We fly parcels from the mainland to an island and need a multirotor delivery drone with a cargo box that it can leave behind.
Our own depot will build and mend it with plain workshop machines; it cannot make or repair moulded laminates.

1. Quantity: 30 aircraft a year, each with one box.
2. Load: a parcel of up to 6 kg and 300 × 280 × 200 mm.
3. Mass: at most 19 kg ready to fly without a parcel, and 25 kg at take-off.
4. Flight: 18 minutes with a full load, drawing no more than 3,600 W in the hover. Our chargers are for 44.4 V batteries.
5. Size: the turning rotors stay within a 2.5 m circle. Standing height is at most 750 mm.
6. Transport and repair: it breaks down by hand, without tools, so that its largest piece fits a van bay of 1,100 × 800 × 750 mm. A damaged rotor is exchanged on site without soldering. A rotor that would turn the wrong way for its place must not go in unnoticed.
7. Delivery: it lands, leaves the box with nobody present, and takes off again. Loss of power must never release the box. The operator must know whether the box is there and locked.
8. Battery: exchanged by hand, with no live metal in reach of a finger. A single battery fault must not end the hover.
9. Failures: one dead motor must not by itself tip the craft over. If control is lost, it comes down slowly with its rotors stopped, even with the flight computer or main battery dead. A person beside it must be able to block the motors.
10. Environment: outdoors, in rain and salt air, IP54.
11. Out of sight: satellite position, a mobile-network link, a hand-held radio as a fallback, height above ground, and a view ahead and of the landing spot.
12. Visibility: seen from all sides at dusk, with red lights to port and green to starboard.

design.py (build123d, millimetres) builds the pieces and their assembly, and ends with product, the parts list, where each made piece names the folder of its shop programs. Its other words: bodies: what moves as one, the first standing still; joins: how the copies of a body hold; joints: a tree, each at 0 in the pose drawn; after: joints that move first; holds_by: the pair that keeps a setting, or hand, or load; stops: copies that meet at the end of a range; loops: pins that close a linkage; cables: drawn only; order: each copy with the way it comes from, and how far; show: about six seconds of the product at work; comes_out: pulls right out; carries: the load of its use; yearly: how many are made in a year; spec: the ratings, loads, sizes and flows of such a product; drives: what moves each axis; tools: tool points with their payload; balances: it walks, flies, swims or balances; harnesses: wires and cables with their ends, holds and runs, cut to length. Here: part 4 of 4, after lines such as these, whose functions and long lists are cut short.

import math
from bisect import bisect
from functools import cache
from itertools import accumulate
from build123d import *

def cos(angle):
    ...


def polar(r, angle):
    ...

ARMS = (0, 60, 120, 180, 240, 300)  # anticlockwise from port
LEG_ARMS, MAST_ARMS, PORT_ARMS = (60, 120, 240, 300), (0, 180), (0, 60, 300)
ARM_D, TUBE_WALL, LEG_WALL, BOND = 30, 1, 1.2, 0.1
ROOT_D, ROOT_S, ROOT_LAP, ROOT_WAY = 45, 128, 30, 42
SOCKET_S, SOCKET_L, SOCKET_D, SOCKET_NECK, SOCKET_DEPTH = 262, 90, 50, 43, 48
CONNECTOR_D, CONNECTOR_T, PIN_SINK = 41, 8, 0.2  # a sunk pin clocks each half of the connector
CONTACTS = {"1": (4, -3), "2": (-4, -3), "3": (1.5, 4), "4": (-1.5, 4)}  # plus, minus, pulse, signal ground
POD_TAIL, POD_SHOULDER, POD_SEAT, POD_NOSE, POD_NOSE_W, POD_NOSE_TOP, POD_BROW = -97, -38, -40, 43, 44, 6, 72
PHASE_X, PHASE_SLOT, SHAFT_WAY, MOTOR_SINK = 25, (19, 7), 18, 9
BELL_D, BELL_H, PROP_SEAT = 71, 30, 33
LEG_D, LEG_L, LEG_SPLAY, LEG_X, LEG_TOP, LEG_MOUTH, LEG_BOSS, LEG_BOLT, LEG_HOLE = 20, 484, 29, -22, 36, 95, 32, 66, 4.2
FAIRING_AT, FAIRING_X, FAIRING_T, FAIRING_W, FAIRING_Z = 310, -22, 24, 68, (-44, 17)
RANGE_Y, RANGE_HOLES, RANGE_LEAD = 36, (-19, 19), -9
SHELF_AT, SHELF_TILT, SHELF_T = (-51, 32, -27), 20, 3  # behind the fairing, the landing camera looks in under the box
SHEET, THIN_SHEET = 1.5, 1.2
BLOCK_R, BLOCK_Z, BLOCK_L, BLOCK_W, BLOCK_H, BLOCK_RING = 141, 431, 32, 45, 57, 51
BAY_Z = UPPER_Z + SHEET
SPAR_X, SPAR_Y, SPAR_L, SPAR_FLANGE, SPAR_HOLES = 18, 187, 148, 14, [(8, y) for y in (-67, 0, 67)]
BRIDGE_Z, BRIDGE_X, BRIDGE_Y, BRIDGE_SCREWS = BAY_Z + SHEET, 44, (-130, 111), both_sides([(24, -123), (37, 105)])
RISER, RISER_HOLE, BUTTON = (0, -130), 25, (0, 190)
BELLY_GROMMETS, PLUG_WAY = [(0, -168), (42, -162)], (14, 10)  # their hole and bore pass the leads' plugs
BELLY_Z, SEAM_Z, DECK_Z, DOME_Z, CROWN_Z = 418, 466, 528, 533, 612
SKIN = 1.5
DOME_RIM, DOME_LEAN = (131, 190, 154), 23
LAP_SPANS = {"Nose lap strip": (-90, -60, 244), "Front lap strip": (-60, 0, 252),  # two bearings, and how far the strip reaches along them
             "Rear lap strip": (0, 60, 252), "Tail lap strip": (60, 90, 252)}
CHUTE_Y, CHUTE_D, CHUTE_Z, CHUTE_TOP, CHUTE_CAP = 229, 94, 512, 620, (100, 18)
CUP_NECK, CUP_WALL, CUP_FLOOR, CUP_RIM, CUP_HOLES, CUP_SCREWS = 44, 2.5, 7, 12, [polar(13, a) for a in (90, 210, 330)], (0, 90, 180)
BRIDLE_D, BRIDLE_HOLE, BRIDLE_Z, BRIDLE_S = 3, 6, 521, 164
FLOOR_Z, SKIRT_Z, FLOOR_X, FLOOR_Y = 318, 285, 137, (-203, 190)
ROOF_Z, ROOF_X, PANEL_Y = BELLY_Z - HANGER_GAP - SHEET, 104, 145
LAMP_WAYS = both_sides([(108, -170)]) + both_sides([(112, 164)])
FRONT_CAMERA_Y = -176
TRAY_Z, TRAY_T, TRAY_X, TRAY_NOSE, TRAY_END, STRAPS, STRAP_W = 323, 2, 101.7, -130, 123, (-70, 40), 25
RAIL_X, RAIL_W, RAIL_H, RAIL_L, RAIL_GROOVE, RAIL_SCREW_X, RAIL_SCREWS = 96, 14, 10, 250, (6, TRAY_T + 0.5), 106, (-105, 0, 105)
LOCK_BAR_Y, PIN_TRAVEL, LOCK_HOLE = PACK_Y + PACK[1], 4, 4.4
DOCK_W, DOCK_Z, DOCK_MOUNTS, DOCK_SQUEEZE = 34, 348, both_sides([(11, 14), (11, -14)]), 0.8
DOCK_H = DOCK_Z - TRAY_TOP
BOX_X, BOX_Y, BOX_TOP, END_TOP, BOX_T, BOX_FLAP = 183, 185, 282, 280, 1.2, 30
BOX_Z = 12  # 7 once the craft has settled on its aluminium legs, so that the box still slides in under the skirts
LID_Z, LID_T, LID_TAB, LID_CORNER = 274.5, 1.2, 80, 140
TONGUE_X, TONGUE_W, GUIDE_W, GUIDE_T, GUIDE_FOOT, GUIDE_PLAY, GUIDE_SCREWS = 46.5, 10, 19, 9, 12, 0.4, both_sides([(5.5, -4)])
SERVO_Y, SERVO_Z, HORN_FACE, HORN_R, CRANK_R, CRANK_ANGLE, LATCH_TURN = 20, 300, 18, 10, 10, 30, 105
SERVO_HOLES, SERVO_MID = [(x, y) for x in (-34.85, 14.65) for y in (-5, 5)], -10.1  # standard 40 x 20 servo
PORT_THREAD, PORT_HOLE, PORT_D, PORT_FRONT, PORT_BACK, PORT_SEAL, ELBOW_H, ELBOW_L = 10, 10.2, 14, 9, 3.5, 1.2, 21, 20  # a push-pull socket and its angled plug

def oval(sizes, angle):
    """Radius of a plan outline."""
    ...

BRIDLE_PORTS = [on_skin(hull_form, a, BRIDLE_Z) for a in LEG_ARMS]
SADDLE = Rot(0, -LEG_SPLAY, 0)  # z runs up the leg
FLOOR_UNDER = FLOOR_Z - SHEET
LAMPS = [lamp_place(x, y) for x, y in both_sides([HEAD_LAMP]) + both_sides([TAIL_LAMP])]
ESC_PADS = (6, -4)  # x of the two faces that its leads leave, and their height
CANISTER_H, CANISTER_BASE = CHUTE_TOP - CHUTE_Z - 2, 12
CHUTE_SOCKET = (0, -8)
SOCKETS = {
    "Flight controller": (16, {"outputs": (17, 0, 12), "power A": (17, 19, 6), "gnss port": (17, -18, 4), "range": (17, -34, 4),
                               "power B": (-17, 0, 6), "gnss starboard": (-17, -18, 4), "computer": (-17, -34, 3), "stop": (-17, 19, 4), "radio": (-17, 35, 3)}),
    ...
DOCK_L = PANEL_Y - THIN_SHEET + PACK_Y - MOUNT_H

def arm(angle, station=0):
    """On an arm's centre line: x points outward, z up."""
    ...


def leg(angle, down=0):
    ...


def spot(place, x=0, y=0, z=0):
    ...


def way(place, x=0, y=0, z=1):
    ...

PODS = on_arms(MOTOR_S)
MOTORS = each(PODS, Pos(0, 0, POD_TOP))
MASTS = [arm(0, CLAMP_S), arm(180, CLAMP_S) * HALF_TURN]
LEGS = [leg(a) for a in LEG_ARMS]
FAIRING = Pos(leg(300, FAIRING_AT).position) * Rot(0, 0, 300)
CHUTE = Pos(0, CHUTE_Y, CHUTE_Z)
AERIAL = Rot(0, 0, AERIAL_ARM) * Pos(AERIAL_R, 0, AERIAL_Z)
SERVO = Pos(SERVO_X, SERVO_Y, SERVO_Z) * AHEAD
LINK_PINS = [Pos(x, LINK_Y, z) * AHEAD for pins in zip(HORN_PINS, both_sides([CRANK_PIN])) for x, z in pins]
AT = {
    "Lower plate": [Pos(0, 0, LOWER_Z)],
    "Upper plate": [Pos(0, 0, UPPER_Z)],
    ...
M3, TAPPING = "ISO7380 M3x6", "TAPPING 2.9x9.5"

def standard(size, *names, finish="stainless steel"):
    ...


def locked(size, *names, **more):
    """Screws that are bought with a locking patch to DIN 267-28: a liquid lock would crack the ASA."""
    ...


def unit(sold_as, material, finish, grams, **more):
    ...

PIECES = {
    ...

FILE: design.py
    "Drag ring": {"bought": "ORING 37x2", "material": "rubber EPDM"},
    "Spigot seal": {"bought": "ORING 42x2", "material": "rubber EPDM"},
    "Dome washer": unit("sealing washer 4 x 9 x 1.5", "rubber EPDM", "black rubber", 0.1),
    "Dome insert": {"bought": "INSERT M4x6"},
    **locked(M3, "Power board screw", "Bridge screw", "Damper screw", "Modem screw", "Controller screw", "Panel screw", "Skirt screw", "Bulkhead screw",
             "Front camera screw", "Cargo board screw", "Socket screw", "Switch screw", "Stop screw"),
    **locked(M3, "Cover screw", finish="black"),
    **locked("ISO7380 M2.5x6", "Computer screw"),
    **locked("ISO7380 M3x4", "Catch screw"),
    **locked("ISO7380 M3x8", "Canister screw", "Lock bar screw", "Landing camera screw"),
    **locked("ISO7380 M4x8", "Lower frame screw", "Upper frame screw", "Belly screw"),
    **locked("ISO7380 M4x10", "Deck screw"),
    **locked("ISO7380 M4x12", "Cup screw"),
    **locked("ISO7380 M5x30", "Hanger screw"),
    **locked("ISO4762 M3x12", "Pinch screw"),
    **locked("ISO4762 M3x25", "Hub screw", finish="black"),
    **locked("ISO4762 M4x10", "Dome screw"),
    **locked("ISO10642 M4x8", "Motor screw"),
    **locked("ROD M4x16", "Post stud"),
    **standard(TAPPING, "Rangefinder screw", "Floor screw", "Housing screw", "Rail screw", "Bracket screw", "Servo screw", "Guide screw", "Lamp screw",
               "Support screw"),
    **standard("TAPPING 2.9x13", "Strap screw"),
    **standard("ISO7380 M4x40", "Leg bolt", finish="black"),
    **standard("ISO4762 M4x25", "Clamp screw"),
    **standard("ISO7089 M4", "Deck washer", "Cup washer", "Belly washer"),
    **standard("ISO7089 M4", "Clamp washer", finish="black"),
    **standard("ISO2338 3x6", "Key pin", "Receptacle pin", "Plug pin"),
    **standard("ISO10511 M4", "Clamp nut"),
    **standard("ISO10511 M4", "Leg nut", finish="black"),
    **standard("CLINCH M3", "Panel nut", "Bridge nut", "Skirt nut", "Bulkhead nut"),
    **standard("CLINCH M4", "Cup nut", "Spar nut"),
    **standard("CLINCH M5", "Hanger nut"),
    **standard("STANDOFF M2.5x8", "Computer standoff"),
    **standard("STANDOFF M3x6", "Cargo board standoff", "Pack stop"),
    **standard("STANDOFF M3x12", "Pack divider"),
    **standard("STANDOFF M3x16", "Power board standoff"),
}

# ================================================================ joins and order


def copies(name, share=0, shares=1):
    """The names of a piece's copies, or of one equal share of them."""
    count = len(AT[name]) // shares
    return [f"{name}-{share * count + k + 1}" for k in range(count)]


def every(*names, share=0, shares=1):
    return [copy for name in names for copy in copies(name, share, shares)]


def place_of(copy):
    name, _, number = copy.rpartition("-")
    return AT[name][int(number) - 1]


def joined(how, name, hosts):
    """Each copy to its host, in turn; hosts are a piece's name or a list of copies."""
    hosts = copies(hosts) if isinstance(hosts, str) else hosts
    return [[copy, host, how] for k, host in enumerate(hosts) for copy in copies(name, k, len(hosts))]


def put(what, source, travel, **more):
    return {"put": copies(what) if isinstance(what, str) else what, "from": source, "travel": travel, **more}


def drive(what, travel=12, axis=(0, 0, 1)):
    """Steps for fasteners, each of which comes in along an axis of its own."""
    ways = {}
    for copy in copies(what) if isinstance(what, str) else what:
        ways.setdefault(tuple(way(place_of(copy), *axis)), []).append(copy)
    return [put(some, list(source), travel) for source, some in ways.items()]


def group(name, first, steps, source, travel, **more):
    return [{"group": name, "steps": [{"put": [first]}, *steps]}, put(["@" + name], source, travel, **more)]


UP, DOWN, FORE, AFT = [0, 0, 1], [0, 0, -1], [0, -1, 0], [0, 1, 0]
HOUSINGS = ["Lamp bar-1", "Lamp bar-1", "Port lamp pod-1", "Starboard lamp pod-1"]
LENSES = [f"Red lens-{PORT_ARMS.index(a) + 1}" if a in PORT_ARMS else f"Green lens-{k - 1}" for k, a in enumerate(ARMS)]
PROPELLERS = [f"Propeller {'CW' if k % 2 else 'CCW'}-{k // 2 + 1}" for k in range(6)]
ROTOR_PARTS = ("Motor bell", "Motor magnets", "Bearing inner ring", "Motor circlip")
STATOR_PARTS = ("Motor base", "Motor stator", "Motor windings", "Bearing outer ring")

JOINS = [
    *joined("press", "Hanger nut", "Lower plate"), *joined("press", "Power board standoff", "Lower plate"), *joined("press", "Spar nut", "Tail spar"),
    *joined("press", "Cup nut", "Upper plate"), *joined("press", "Bridge nut", "Upper plate"), *joined("press", "Computer standoff", "Avionics bridge"),
    *joined("press", "Panel nut", "Cargo deck"), *joined("press", "Cargo board standoff", "Cargo deck"), *joined("press", "Shaft bush", "Cargo deck"),
    *joined("press", "Pack stop", "Battery tray"), *joined("press", "Key pin", "Arm spigot"), *joined("press", "Spring pin", "Hook shaft"),
    *joined("press", "Pack divider", "Battery tray"), *joined("press", "Plug pin", "Arm spigot"), *joined("press", "Receptacle pin", "Arm socket"),
    *joined("press", "Skirt nut", "Cargo deck"), *joined("press", "Bulkhead nut", "Bulkhead"),
    *joined("press", "Dome insert", "Dome lug"),  # melted in
    *joined("glue", "Root tube", "Root block"), *joined("glue", "Arm socket", "Root tube"), *joined("glue", "Arm receptacle", "Arm socket"),
    *joined("glue", "Arm plug", "Arm spigot"), *joined("glue", "Arm spigot", "Arm tube"), *joined("glue", "Ring grip", "Lock ring"),
    *joined("glue", "Navigation light", "Motor pod"), *joined("glue", "Foot", "Leg tube"),
    *[join for strip in LAP_SPANS for join in joined("glue", strip, "Lower hull")],
    *joined("glue", "Stub seal", "Arm socket"), *joined("glue", "Dome lug", "Upper hull"), *joined("glue", "Dome seal", "Upper hull"),
    *joined("glue", "Aerial foot", ["Root tube-2"]), *joined("glue", "Cellular aerial", "Aerial foot"),
    *joined("glue", "Aerial seal", "Aerial foot"), *joined("glue", "Cup seal", "Parachute cup"),
    *joined("glue", "Lamp lens", HOUSINGS),  # bedded in silicone, which is cut to change a board
    *joined("glue", "Navigation light", LENSES),  # each light comes with its lens on
    # These three stand on adhesive pads
    *joined("glue", "Flight controller", "Flight tray"), *joined("glue", "Radio receiver", "Upper plate"), *joined("glue", "GNSS receiver", "Antenna mast"),
    *joined("clamp", "Motor pod", "Arm tube"), *joined("snap", "Box lid", "Box"), *joined("weld", "Floor rib", "Box"),
    *joined("snap", "Umbilical plug", "Umbilical socket"),
]


def root_steps(k):
    one, out = lambda name: copies(name, k, 6), way(PODS[k], 1, 0, 0)
    return group(f"root {k + 1}", f"Root block-{k + 1}", [
        put(one("Root tube"), out, 35), put(one("Arm socket"), out, 35), put(one("Stub seal"), out, 90),
        *drive(one("Block rivet") + one("Socket rivet") + one("Receptacle pin")), put(one("Arm receptacle"), out, 55)], UP, 20)


def arm_steps(k):
    one, pod = lambda *names: every(*names, share=k, shares=6), PODS[k]
    out, inward, up, down = way(pod, 1, 0, 0), way(pod, -1, 0, 0), way(pod), way(pod, z=-1)
    return group(f"arm {k + 1}", f"Arm spigot-{k + 1}", [
        *drive(one("Key pin", "Plug pin")), put(one("Spigot seal"), inward, 25), put(one("Drag ring"), out, 50), put(one("Arm tube"), out, 60), *drive(one("Arm rivet")),
        put(one("Lock ring"), out, 450), put(one("Ring grip"), out, 450), put(one("Motor pod"), out, 65), *drive(one("Pinch screw", "Pod rivet"), 20),
        put(one(*STATOR_PARTS, *ROTOR_PARTS), up, 10), *drive(one("Motor screw"), 45), put(one("Speed controller"), down, 35),
        *drive(one("Controller screw"), 40), put([*one("Navigation light"), LENSES[k]], down, 25), put(one("Arm plug"), inward, 15),
        put(one("Pod cover"), down, 10), *drive(one("Cover screw"))], out, 55)


def leg_steps(k):
    one, down = lambda name: copies(name, k, 4), way(LEGS[k], 1, 0, 0)
    return [*group(f"leg {k + 1}", f"Leg bracket-{k + 1}", [put(one("Leg tube"), down, 45), *drive(one("Leg bolt"), 45), *drive(one("Leg nut")),
                                                            put(one("Foot"), down, 35)], way(AT["Leg bracket"][k], z=-1), 30)]


def shaft_steps(k):
    one = lambda name: copies(name, k, 2)
    return [put(one("Hook"), DOWN, 25), put(one("Hook shaft"), FORE, 420), *drive(one("Shaft collar")), *drive(one("Spring pin"), 24)]


MODULE_STEPS = [
    *drive(every("Panel nut", "Skirt nut"), 5), *drive("Skirt screw"), put("Cargo board standoff", UP, 10), *drive("Shaft bush"), *drive("Cable grommet"),
    put("Shaft support", DOWN, 35), *drive("Support screw"),
    put("Battery rail", UP, 10), *drive("Rail screw"), put("Box guide", DOWN, 35), *drive("Guide screw"),
    *group("bulkhead", "Bulkhead-1", [
        *drive("Bulkhead nut"), *drive("Bulkhead screw"),
        *[step for k in range(2) for step in group(f"dock {k + 1}", f"Battery socket-{k + 1}", drive(copies("Dock mount", k, 2)), AFT, 25)],
        *drive("Socket screw")], UP, 10), *drive("Bulkhead rivet"),
    *group("lamp bar", "Lamp bar-1", [put("Front camera", UP, 10), *drive("Front camera screw", 60), put("Lamp bar floor", DOWN, 10), *drive("Floor screw")], UP, 10),
    put(HOUSINGS[2:], UP, 10), *drive("Housing screw"), *drive("Horn stop"), *drive("Stop screw"),
    *group("servo", "Servo bracket-1", [put(every("Servo case", "Servo output"), FORE, 30), *drive("Servo screw"), *drive("Servo horn")], DOWN, 35),
    *drive("Bracket screw"), put("Proximity switch", DOWN, 35), *drive("Switch screw"), put("Cargo board", DOWN, 30), *drive("Cargo board screw"),
    *drive("Lamp board"), *drive("Lamp screw"), *drive("Lamp lens"),
    put("Crank", DOWN, 25), put("Latch link", DOWN, 25), *drive("Link screw", 15), *shaft_steps(0), *shaft_steps(1),
    put(["Side panel-1"], [1, 0, 0], 30), put(["Side panel-2"], [-1, 0, 0], 30), *drive("Panel screw"),
    put("Module roof", UP, 10), *drive("Roof rivet"), *drive(["Riser grommet-2"]),
]

ORDER = [
    {"put": ["Lower plate-1"]}, *drive("Hanger nut"), put("Power board standoff", DOWN, 20), *drive(["Riser grommet-3"]),
    *[step for k in range(2) for step in group(f"spar {k + 1}", f"Tail spar-{k + 1}", drive(copies("Spar nut", k, 2)), UP, 10)], *drive("Spar rivet"),
    *[step for k in range(6) for step in root_steps(k)], put("Frame pillar", UP, 60), *drive(every("Lower frame screw", "Belly standoff")),
    put("Power board", UP, 50), *drive("Power board screw"),
    *group("upper plate", "Upper plate-1", [*drive(every("Cup nut", "Bridge nut")), put("Radio receiver", UP, 20)], UP, 20),
    *drive("Upper frame screw"), *drive("Post stud"), *drive("Deck post"), put("Aerial foot", UP, 20),
    *group("avionics", "Avionics bridge-1", [
        put("Computer standoff", DOWN, 12), put("Damper", UP, 10), put("Flight tray", UP, 10), *drive("Damper screw"),
        put(every("Flight controller", "Cellular modem"), UP, 20), *drive("Modem screw")], UP, 20), *drive("Bridge screw"),
    *group("belly", "Lower hull-1", [
        *drive(every(*LAP_SPANS), 30, (0, 1, 0)),
        *drive(["Riser grommet-1", *every("Belly grommet", "Hanger grommet")]), *drive("Safety button", 22), *drive("Button nut", 22),
        *drive("Umbilical seal"), *drive("Umbilical socket", 9, (0, 0, -1)), *drive("Umbilical nut")], DOWN, 60), *drive("Belly washer"), *drive("Belly screw"),
    put("Upper hull", UP, 80), *drive("Deck washer"), *drive("Deck screw"), *drive("Bridle grommet"),
    *[put([ring], way(pod, 1, 0, 0), 90) for ring, pod in zip(copies("Stub ring"), PODS)],
    *[step for k in range(4) for step in group(f"lug {k + 1}", f"Dome lug-{k + 1}", drive([f"Dome insert-{k + 1}"]), UP, 10)],
    put("Dome seal", UP, 30), put("Aerial seal", UP, 20), put("Cellular aerial", UP, 15),
    *group("cup", "Parachute cup-1", [put("Cup seal", DOWN, 20)], UP, 30), *drive("Cup washer", 35), *drive("Cup screw", 45),
    put(every("Parachute canister", "Parachute canopy", "Parachute cap"), UP, 20), *drive("Canister screw"),
    put("Hanger post", DOWN, 25), *group("module", "Cargo deck-1", MODULE_STEPS, DOWN, 20), *drive("Hanger screw", 32), *drive("Umbilical plug"),
    put("Companion computer", UP, 50), *drive("Computer screw"),
    *drive("Peg seal"), *[step for k in range(4) for step in leg_steps(k)], *drive("Clamp half", 30), *drive("Antenna mast", 30),
    *drive("Clamp washer", 16, (1, 0, 0)), *drive("Clamp nut", 20), *drive("Clamp screw", 30), *drive("GNSS receiver"),
    *group("fairing", "Rangefinder fairing-1", [*drive("Landing camera", 25, (0, 1, 0)), *drive("Landing camera screw")], way(FAIRING * SADDLE, -1, 0, 0), 15),
    put("Fairing strap", way(FAIRING * SADDLE, 1, 0, 0), 15), *drive("Strap screw"), put("Rangefinder", DOWN, 20), *drive("Rangefinder screw", 16),
    *[step for k in range(6) for step in arm_steps(k)],
    put("Dome", UP, 40), *drive("Dome washer"), *drive("Dome screw"), *drive(PROPELLERS), *drive("Hub screw", 30),
    *group("battery", "Battery tray-1", [
        put(every("Pack stop", "Pack divider"), DOWN, 15), put("Lock bar", UP, 10), *drive("Lock bar screw"), put("Battery pack", UP, 15),
        {"put": copies("Battery strap"), "in_place": "wound"}], AFT, 350),
    *[{"put": every("Plunger body", "Plunger pin", share=k, shares=2), "path": [[0, 0, 25], [0, 150, 0]]} for k in (0, 1)],
    *group("box", "Box-1", [put("Floor rib", UP, 30), put("Catch rail", DOWN, 30), *drive("Catch screw"), put("Box lid", UP, 20)],
           DOWN, BOX_Z),  # slid in from the side and lifted, with the latch open
]

# ================================================================ wiring
# VMOT  44.4 V, 81 A in a loaded hover and 196 A for seconds: two fused packs side by side, each with its own 120 A socket, leads and shunt,
#       so that one alone holds the hover; from the power board through six 40 A fuses and XT60, root tubes and arms to the controllers
# +5VA  3 A, power board: flight controller, and through it both GNSS receivers, the rangefinder and the radio
# +5VB  3 A, power board: the flight controller's second supply, and the computer with its modem and two cameras
# VAUX  44.4 V, fused at 2 A: the umbilical to the cargo board, which makes +7V4, 3 A, for the servo, two switches and four lamps
# Each rotor has a sensorless controller under its motor, which takes one pulse line and feeds the navigation light.
# The six pulse lines pass a gate on the power board. The safety button and the parachute's trigger each shut it, whatever the flight controller does.
# Drawing the battery out cuts all power but the trigger's own.

POWER, CARGO, FLIGHT, COMPUTER = "Power board", "Cargo board", "Flight controller", "Companion computer"
ARM_AMPS, PHASE_AMPS, SIGNAL_AMPS = 13.5, 16.3, 0.01
SIGNAL_COLOURS = ("white", "yellow", "green", "blue", "orange", "violet", "grey", "brown")
OUTPUTS = "GND PWM1 PWM2 BOX SHUT LAMP SERVO PWM3 PWM4 PWM5 PWM6 GND"
USB, UMBILICAL = "+5V D- D+ GND", "VAUX GND SERVO LAMP SHUT BOX"


def on_board(board, ref, **more):
    return {"board": f"{board}-1", "ref": ref, **more}


def in_socket(name, port, **more):
    top, ports = SOCKETS[name]
    x, y, pins = ports[port]
    return {"on": f"{name}-1", "by": f"JST GH {pins}", "at": spot(AT[name][0], x, y, top), "out": UP, "row": AFT, "keyed": "label and length", **more}


def lead(copy, start, out, by="lead", row=None, **more):
    """Wires that leave a unit, in the unit's coordinates."""
    place = place_of(copy)
    return {"on": copy, "by": by, "at": spot(place, *start), "out": way(place, *out), "row": way(place, *(row or ((1, 0, 0) if out[1] else (0, 1, 0)))), **more}


def arm_lead(copy, x, z, out, by="lead"):
    return lead(copy, (x, 0, z), (out, 0, 0), by, pins={pin: spot(place_of(copy), x, y, z + dz) for pin, (y, dz) in CONTACTS.items()})


def cores(nets, amps):
    """Net, pin, colour and current of each conductor."""
    colour = lambda k, net: "black" if net == "GND" else "red" if net[0] == "+" or net == "VAUX" else SIGNAL_COLOURS[k % len(SIGNAL_COLOURS)]
    return [(net, str(k + 1), colour(k, net), amps if colour(k, net) in ("black", "red") or net == "LAMPS" else SIGNAL_AMPS) for k, net in enumerate(nets.split())]


def harness(name, after, a, b, run, holds=None, cover=None, **conductors):
    return {"name": name, "after": after, "ends": {"a": a, "b": b}, "holds": holds or {},
            "runs": [{"via": ["a", *run, "b"], **({"cover": cover} if cover else {})}], **conductors}


def loom(name, after, a, b, run, nets, amps=SIGNAL_AMPS, size="AWG28", cover="twisted", **more):
    """Single wires, pin to pin."""
    wires = [[net, f"a.{pin}", f"b.{pin}", f"{size} {colour} silicone", i] for net, pin, colour, i in cores(nets, amps)]
    return harness(name, after, a, b, run, cover=cover, wires=wires, **more)


def sheathed(a, b, nets, amps, kind="USB cable 4x0.08", d=3):
    """A sheathed cable, pin to pin."""
    return {"kind": kind, "d": d, "from": a, "to": b, "cores": [[net, pin, pin, colour, i] for net, pin, colour, i in cores(nets, amps)]}


def cable(name, after, a, b, run, *conductors, **more):
    return harness(name, after, a, b, run, cables=[sheathed("a", "b", *conductors)], **more)


def taped(copy, *points):
    return {f"t{k + 1}": {"by": "tape", "on": copy, "at": list(point), "along": AFT} for k, point in enumerate(points)}


def taped_in_root(angle, side):
    """In the mouth of a root tube, so that the lead rises clear of the upper plate's edge."""
    mouth, off = arm(angle, ROOT_S + 5), (ROOT_D / 2 - TUBE_WALL - 1.8) * cos(45)
    return {"t1": {"by": "tape", "on": f"Root tube-{ARMS.index(angle) + 1}", "at": spot(mouth, 0, -side * off, off), "along": way(mouth, 1, 0, 0)}}


def gripped(copy):
    return {"by": copy, "at": spot(place_of(copy), z=-SHEET / 2), "along": way(place_of(copy))}


def arm_wires(n, plus, minus, pulse, ground):
    return [[f"VARM{n}", "a.1", plus, "AWG12 red silicone", ARM_AMPS], ["GND", "a.2", minus, "AWG12 black silicone", ARM_AMPS],
            [f"ESC{n}", "a.3", pulse, "AWG26 white silicone", SIGNAL_AMPS], ["GND", "a.4", ground, "AWG26 black silicone", SIGNAL_AMPS]]


def arm_harnesses(k):
    n, (x, z), esc = k + 1, ESC_PADS, f"Speed controller-{k + 1}"
    fork = arm(ARMS[k], BLOCK_R + 10)
    return [
        {"name": f"Root {n}", "after": "Power board screw-1",
         "ends": {"a": arm_lead(f"Arm receptacle-{n}", 0, 0, -1), "power": on_board(POWER, f"J{k + 3}"), "pulse": on_board(POWER, f"J{k + 9}")},
         "holds": {"fork": {"at": spot(fork, z=-4), "along": way(fork, 1, 0, 0)}},
         "runs": [{"via": ["a", 158, "fork"], "cover": "braid"}, ["fork", 57, "power"], {"via": ["fork", 98, "pulse"], "cover": "twisted"}],
         "wires": arm_wires(n, "power.2", "power.1", "pulse.1", "pulse.2")},
        # The plug comes with its wires, which are drawn through the arm and soldered in the open pod
        harness(f"Arm {n}", f"Arm plug-{n}", arm_lead(f"Arm plug-{n}", CONNECTOR_T, 0, 1), arm_lead(esc, -x, z, -1, "solder"), [490], cover="braid",
                wires=arm_wires(n, "b.1", "b.2", "b.3", "b.4")),
        harness(f"Phases {n}", f"Controller screw-{2 * n}", lead(f"Motor windings-{n}", (PHASE_X, 0, 0.5), DOWN, pitch=5),
                lead(esc, (x, 0, z), (1, 0, 0), "solder", pitch=5), [33],
                wires=[[f"{phase}{n}", f"a.{pin}", f"b.{pad}", f"AWG14 {colour} silicone", PHASE_AMPS]  # two are crossed on the clockwise rotors
                       for phase, pin, pad, colour in zip("UVW", "123", "213" if k % 2 else "123", ("blue", "yellow", "orange"))]),
        loom(f"Light {n}", f"Navigation light-{n}", lead(f"Navigation light-{n}", (POD_NOSE - 10, 10, -9), (-1, 0, 0), pitch=2),
             lead(esc, (x, 13, z), (1, 0, 0), "solder", pitch=2), [32], "+5V GND", 0.2, cover=None),
    ]


def battery_leads(k):
    """A pack's two leads rise through the riser, plus behind minus."""
    side, dock = (-1) ** k, f"Battery socket-{k + 1}"
    return [harness(f"Battery {k + 1} {colour}", "Hanger screw-1", lead(dock, (-side * DOCK_W / 2, -DOCK_L / 2, DOCK_H + 5 * pole), (-side, 0, 0)),
                    on_board(POWER, refs[k], by="ring M5", out=FORE, row=UP),
                    [length, [side * 10, RISER[1] - 3 + 3 * pole, DOCK_Z + 16 + 5 * pole],
                     *[[side * 3.6, RISER[1] + 3.6 * pole, z] for z in (ROOF_Z - 8, BELLY_Z, BLOCK_Z)], [side * x, -100, z]],
                    wires=[[net, "a.1", "b.1", f"AWG8 {colour} silicone", 3 * ARM_AMPS]])
            for net, colour, pole, refs, length, x, z in ((f"VBAT{k + 1}", "red", 1, ("J1", "J23"), 155, 16, 452), ("GND", "black", -1, ("J2", "J24"), 165, 5, 460))]


def lamp_lead(k):
    (x, y), side, front = LAMP_WAYS[k], (-1) ** k, k < 2
    holds = taped("Cargo deck-1", *[(side * 97, station, FLOOR_UNDER - 1.3) for station in (20, -20, -130)]) if front else {}
    rise = [[x, y, FLOOR_Z - 8], [x, y, FLOOR_Z + 8], spot(LAMPS[k], z=-24)]
    run = [112, [side * 60, 68, 309], "t1", 40, "t2", 110, "t3", 115, *rise] if front else [160, [side * 55, 163, 309], *rise]
    return loom(f"Lamp {k + 1}", "Cargo board screw-1", on_board(CARGO, f"J{k + 5}"), {"board": f"Lamp board-{k + 1}", "ref": "J1", "out": way(LAMPS[k], z=-1)},
                run, "+7V4 LAMPS", 0.15, "AWG26", holds=holds)


LEG_TIES = {f"tie{k + 1}": {"tie": "Leg tube-4", "at": spot(leg(300, down), z=-LEG_D / 2 - 2.8), "along": way(LEGS[3], 1, 0, 0), "after": "Rangefinder screw-2"}
            for k, down in enumerate((238, 170, 116))}
UMBILICAL_LOOP = [[134, 228, 408], [140, 250, 388], [138, 262, 355], [124, 258, 322], [106, 234, 304]]

HARNESSES = [
    *[one for k in range(6) for one in arm_harnesses(k)],
    *battery_leads(0), *battery_leads(1),
    # flight controller
    loom("Outputs", "@avionics", on_board(POWER, "J15"), in_socket(FLIGHT, "outputs"), [125, [54, 0, 500], [40, 0, 538]],
         OUTPUTS, cover="braid"),
    loom("Power A", "@avionics", on_board(POWER, "J16", keyed="label"), in_socket(FLIGHT, "power A"), [125, [54, 27, 500], [40, 23, 538]],
         "+5VA +5VA CURRENT1 VOLTAGE GND GND", 0.5, "AWG26"),
    loom("Power B", "@avionics", on_board(POWER, "J17", keyed="label"), in_socket(FLIGHT, "power B"), [125, [-54, 0, 500], [-40, 0, 538]],
         "+5VB +5VB CURRENT2 VOLTAGE GND GND", 0.5, "AWG26"),
    loom("Radio", "@avionics", in_socket("Radio receiver", "out"), in_socket(FLIGHT, "radio"), [115, [-15, 100, 522], [-17, 55, 535]], "+5V SBUS GND", 0.06),
    loom("Stop state", "@avionics", on_board(POWER, "J22", keyed="label"), in_socket(FLIGHT, "stop"), [125, [-54, 15, 500], [-40, 19, 538]], "ARMED FIRED STOP GND"),
    loom("Safety button", "@belly", lead("Safety button-1", (0, 0, -18), DOWN, pitch=3), on_board(POWER, "J21"),
         [200, [-6, 160, 462], [-8, 108, 468], [-36, 66, 478]], "BUTTON STOP"),
    *[loom(f"GNSS {name}", f"GNSS receiver-{k + 1}", lead(f"GNSS receiver-{k + 1}", (0, 0, 0), DOWN, pitch=1), in_socket(FLIGHT, f"gnss {name}"),
           [255, spot(MASTS[k], z=24), spot(arm(angle, SOCKET_S), z=14), "t1", 150, [side * 90, -12, 490], [side * 45, -18, 538]],
           "+5V CAN_H CAN_L GND", 0.1, holds=taped_in_root(angle, side))
      for k, (name, angle, side) in enumerate(zip(("port", "starboard"), MAST_ARMS, (1, -1)))],
    loom("Parachute", "Cup screw-3", lead("Parachute canister-1", (*CHUTE_SOCKET, 0), DOWN, "JST GH 3", (1, 0, 0)), on_board(POWER, "J20"),
         [150, [0, CHUTE_Y - 11, BAY_Z + CUP_FLOOR], [0, CHUTE_Y - CUP_NECK / 2, BAY_Z + 2.5], [0, CHUTE_Y - 32, BAY_Z + 2], "t1", 145, [-58, 78, 496], [-56, 44, 480]],
         "ARMED FIRED GND", holds=taped("Upper plate-1", (-34, 140, BAY_Z + 1.3))),
    {"name": "Leg sensors", "after": "Strap screw-1",
     "ends": {"range": lead("Rangefinder-1", (0, RANGE_LEAD, 10), UP, "JST GH 4", (1, 0, 0)), "camera": lead("Landing camera-1", (-15, 0, 8), (-1, 0, 0)),
              "flight": in_socket(FLIGHT, "range"), "computer": in_socket(COMPUTER, "down")},
     "holds": {**LEG_TIES, **taped("Upper plate-1", (36, -138, BAY_Z + 2.8)), "braid": {"at": [*BELLY_GROMMETS[1], BLOCK_Z], "along": UP}},
     "runs": [["range", 100, spot(FAIRING, FAIRING_X, 12, FAIRING_Z[1]), "tie1"], ["camera", 90, spot(FAIRING, SHELF_AT[0] + 6, -2, 5), "tie1"],
              ["tie1", 68, "tie2", 54, "tie3", 212, [70, -180, 388], [*BELLY_GROMMETS[1], BELLY_Z], "braid"],
              *[{"via": run, "cover": "braid"} for run in (  # over the edges of the upper plate and the bridge
                  ["braid", 100, [42, -170, 496], "t1"],
                  ["t1", 135, [28, -92, 526], [20, -52, 538], "flight"], ["t1", 110, [24, -122, 520], [0, -114, 538], "computer"])]],
     "cables": [sheathed("range", "flight", "+5V SCL SDA GND", 0.14, "4x0.08 PUR cable"), sheathed("camera", "computer", USB, 0.2)]},
    # computer
    loom("Computer supply", "Computer screw-1", on_board(POWER, "J18", after="@avionics"), in_socket(COMPUTER, "power"), [125, [-58, -35, 495], [-50, -62, 525]],
         "+5VB +5VB GND GND", 0.9, "AWG26"),
    harness("Computer link", "Computer screw-1", in_socket(FLIGHT, "computer"), in_socket(COMPUTER, "flight"), [65, [-19, -54, 536]], cover="twisted",
            wires=[[net, f"a.{pin}", f"b.{to}", f"AWG28 {colour} silicone", i] for (net, pin, colour, i), to in zip(cores("TX>RX RX>TX GND", SIGNAL_AMPS), "213")]),
    cable("Modem", "Computer screw-1", in_socket(COMPUTER, "modem"), in_socket("Cellular modem", "usb"),
          [110, [40, -62, 526], [41, -38, 498], "t1", 115, [41, 42, 498], [34, 66, 526]],
          USB, 0.4, holds=taped("Avionics bridge-1", (40, 0, BRIDGE_Z + 1.7))),
    cable("Front camera", "Computer screw-1", lead("Front camera-1", (0, BELLY_GROMMETS[0][1] - FRONT_CAMERA_Y, 32), UP), in_socket(COMPUTER, "front"),
          [195, [*BELLY_GROMMETS[0], BLOCK_Z], [10, -160, 505], [14, -130, 535]], USB, 0.2),
    harness("Aerial", "Cellular aerial-1", lead("Cellular aerial-1", (0, 0, -8), DOWN), lead("Cellular modem-1", (12, 15, 13), UP, "U.FL", (1, 0, 0), exit=AFT),
            [135, spot(AERIAL, -14, 0, -20), [60, 135, 502]], cover="sleeve", cables=[{"kind": "coax", "d": 1.4, "from": "a", "to": "b"}]),
    # cargo module
    loom("Module outlet", "@belly", on_board(POWER, "J19"), lead("Umbilical socket-1", (0, 0, -PORT_BACK), DOWN, pitch=1),
         [135, [6, 78, 476], [22, 112, 452], "t1", 105, [60, 186, 436]], UMBILICAL, 0.4, "AWG26", None,
         holds=taped("Tail spar-1", (SPAR_X + THIN_SHEET + 2.6, 160, BLOCK_Z + 14))),
    cable("Umbilical", "Umbilical plug-1", {**lead("Umbilical plug-1", (ELBOW_L, 0, ELBOW_H - 6), (1, 0, 0), "push-pull 6"), "on": "Umbilical socket-1", "drawn": "Umbilical plug-1"},
          on_board(CARGO, "J1", fitted_in_place=True), [215, *UMBILICAL_LOOP, "skirt", 105, [85, 135, 305]], UMBILICAL, 0.4, "6x0.14 PUR cable", 4.8,
          holds={"skirt": gripped("Cable grommet-1")}),
    loom("Servo", "Cargo board screw-1", lead("Servo case-1", (SERVO_MID + 20.2, 0, -22), (1, 0, 0), pitch=1.6), on_board(CARGO, "J2"), [70, [26, 54, 302]],
         "GND +7V4 SERVO", 1.5, "AWG22", "bonded"),
    loom("Latch switch", "Cargo board screw-1", lead("Proximity switch-1", (-5, 0, -8), (-1, 0, 0), pitch=1.2), on_board(CARGO, "J3"),
         [135, [-66, 20, 308], [-40, 60, 306]], "+7V4 SHUT GND", 0.02),
    loom("Box switch", "Cargo board screw-1", lead("Proximity switch-2", (-5, 0, -8), (-1, 0, 0), pitch=1.2), on_board(CARGO, "J4"),
         [95, [40, 52, 311]], "+7V4 BOX GND", 0.02),
    *[lamp_lead(k) for k in range(4)],
]

# ================================================================ product

ROTORS = [f"rotor {k + 1}" for k in range(6)]
RATED_TORQUE, PEAK_TORQUE, PEAK_RPM, PAYLOAD = 1.5, 2.3, 5200, 6
LATCH_SIDES = ("port", "starboard")


def spin(turns):
    return {name: 360 * turns * (-1) ** k for k, name in enumerate(ROTORS)}


def bridle(k, side):
    """One of four aramid legs, which meet over the centre of mass. It lies along the dome's seal, and is choked round a root tube beside its block."""
    angle, port, gap = (LEG_ARMS[k] + 90) % 360 - 90, BRIDLE_PORTS[k], BRIDLE_D / 2 + 0.2
    z = DECK_Z + gap + (BRIDLE_D if angle < 0 else 0)
    seal = lambda a: Pos(*polar(oval(DOME_RIM, a) + 1.5 + gap, a), z)
    down = [(spot(CHUTE, *polar(CHUTE_D / 2 + gap, 272 if angle < 0 else 277), high), DOWN) for high in (CANISTER_H - CHUTE_CAP[1], 40)]
    along = [(spot(seal(a)), [q - p for p, q in zip(spot(seal(a + 1)), spot(seal(a - 1)))]) for a in range(80, angle, -15)]
    through = [(spot(port, z=-SKIN / 2), way(port, z=-1))]
    loop = [(spot(turn, z=ROOT_D / 2 + gap), way(turn, 0, -1, 0)) for turn in (arm(angle, BRIDLE_S) * Rot(a, 0, 0) for a in range(20, 380, 45))]
    return {"d": BRIDLE_D, "finish": "black fabric", "through": [["frame", *([side * x, y, z] for x, y, z in pair)] for pair in down + along + through + loop]}


product = {
    "name": "Speedbird DLV-2 delivery drone (hexacopter) with cargo box",
    "yearly": 30,
    "pieces": PIECES,
    "bodies": {
        "frame": ["Lower plate-1"],
        **{name: [*every(*ROTOR_PARTS, "Hub screw", share=k, shares=6), PROPELLERS[k]] for k, name in enumerate(ROTORS)},
        "horn": ["Servo output-1", "Servo horn-1", "Link screw-1", "Link screw-3"],
        **{f"{side} hooks": [*every("Hook shaft", "Hook", "Crank", "Shaft collar", "Spring pin", share=k, shares=2), f"Link screw-{2 * k + 2}"]
           for k, side in enumerate(LATCH_SIDES)},
        **{f"{side} link": [f"Latch link-{k + 1}"] for k, side in enumerate(LATCH_SIDES)},
        "battery": every("Battery tray", "Pack stop", "Pack divider", "Battery pack", "Battery strap", "Lock bar", "Lock bar screw", "Plunger body"),
        **{f"{side} pin": [f"Plunger pin-{k + 1}"] for k, side in enumerate(LATCH_SIDES)},
        "box": every("Box", "Box lid", "Floor rib", "Catch rail", "Catch screw"),
    },
    "joins": JOINS,
    "joints": [
        *[{"name": name, "type": "hinge", "on": "frame", "moves": name, "at": spot(motor, z=BELL_H / 2), "axis": way(motor)} for name, motor in zip(ROTORS, MOTORS)],
        {"name": "latch", "type": "hinge", "on": "frame", "moves": "horn", "at": spot(SERVO, z=11), "axis": FORE, "range": [0, LATCH_TURN]},
        *[{"name": f"{side} hooks", "type": "hinge", "on": "frame", "moves": f"{side} hooks", "at": spot(shaft), "axis": axis}
          for side, shaft, axis in zip(LATCH_SIDES, AT["Hook shaft"], (AFT, FORE))],
        *[{"name": f"{side} link", "type": "hinge", "on": "horn", "moves": f"{side} link", "at": spot(pin, z=3), "axis": FORE}
          for side, pin in zip(LATCH_SIDES, LINK_PINS[::2])],
        {"name": "battery", "type": "slide", "on": "frame", "moves": "battery", "at": [0, 0, TRAY_Z], "axis": AFT, "range": [0, RAIL_L / 2 - TRAY_NOSE], "comes_out": True,
         "after": {f"{side} pin": PIN_TRAVEL for side in LATCH_SIDES}},
        *[{"name": f"{side} pin", "type": "slide", "on": "battery", "moves": f"{side} pin", "at": spot(pin), "axis": UP, "range": [0, PIN_TRAVEL]}
          for side, pin in zip(LATCH_SIDES, AT["Plunger pin"])],
        {"name": "box", "type": "slide", "on": "frame", "moves": "box", "at": [0, 0, LID_Z], "axis": DOWN, "range": [-GUIDE_PLAY, BOX_Z], "comes_out": True,
         "holds_by": ["Hook-1", "Catch rail-2"], "after": {"latch": LATCH_TURN}},
    ],
    "loops": [{"between": [f"{side} link", f"{side} hooks"], "at": spot(pin, z=3), "axis": FORE} for side, pin in zip(LATCH_SIDES, LINK_PINS[1::2])],
    "stops": [{"joint": "battery", "at": 0, "between": ["Battery tray-1", "Bulkhead-1"]},
              {"joint": "box", "at": -GUIDE_PLAY, "between": ["Catch rail-1", "Box guide-1"]},
              {"joint": "latch", "at": 0, "between": ["Servo horn-1", "Horn stop-1"]}],
    "drives": [
        *[{"joint": name, "by": [f"Motor stator-{k + 1}", f"Motor bell-{k + 1}"], "rated": RATED_TORQUE, "peak": PEAK_TORQUE, "speed": 6 * PEAK_RPM}
          for k, name in enumerate(ROTORS)],
        {"joint": "latch", "by": ["Servo case-1", "Servo output-1"], "rated": 1, "peak": 3.2, "speed": 460},
    ],
    "tools": [{"on": "Box-1", "at": [0, 0, BOX_Z + BOX_T], "payload_kg": PAYLOAD}],
    "carries": [{"on": ["Box-1"], "newtons": 9.8 * PAYLOAD}],
    "balances": True,
    "cables": [bridle(k, side) for k in (0, 3) for side in (1, -1)],
    "harnesses": HARNESSES,
    "order": ORDER,
    "show": [
        {"light": True, "seconds": 0.3},
        {"move": spin(6), "seconds": 2, "steady": True},
        {"move": {"latch": LATCH_TURN}, "seconds": 0.8},
        {"move": {"box": BOX_Z}, "seconds": 0.4},
        {"move": spin(14), "seconds": 2.5, "steady": True},
    ],
    "spec": {"grams": 19000, "volts": 44.4, "watts": 3600, "run_hours": 0.3, "ip": 54, "use": "outdoor", "rpm": 3900},
}
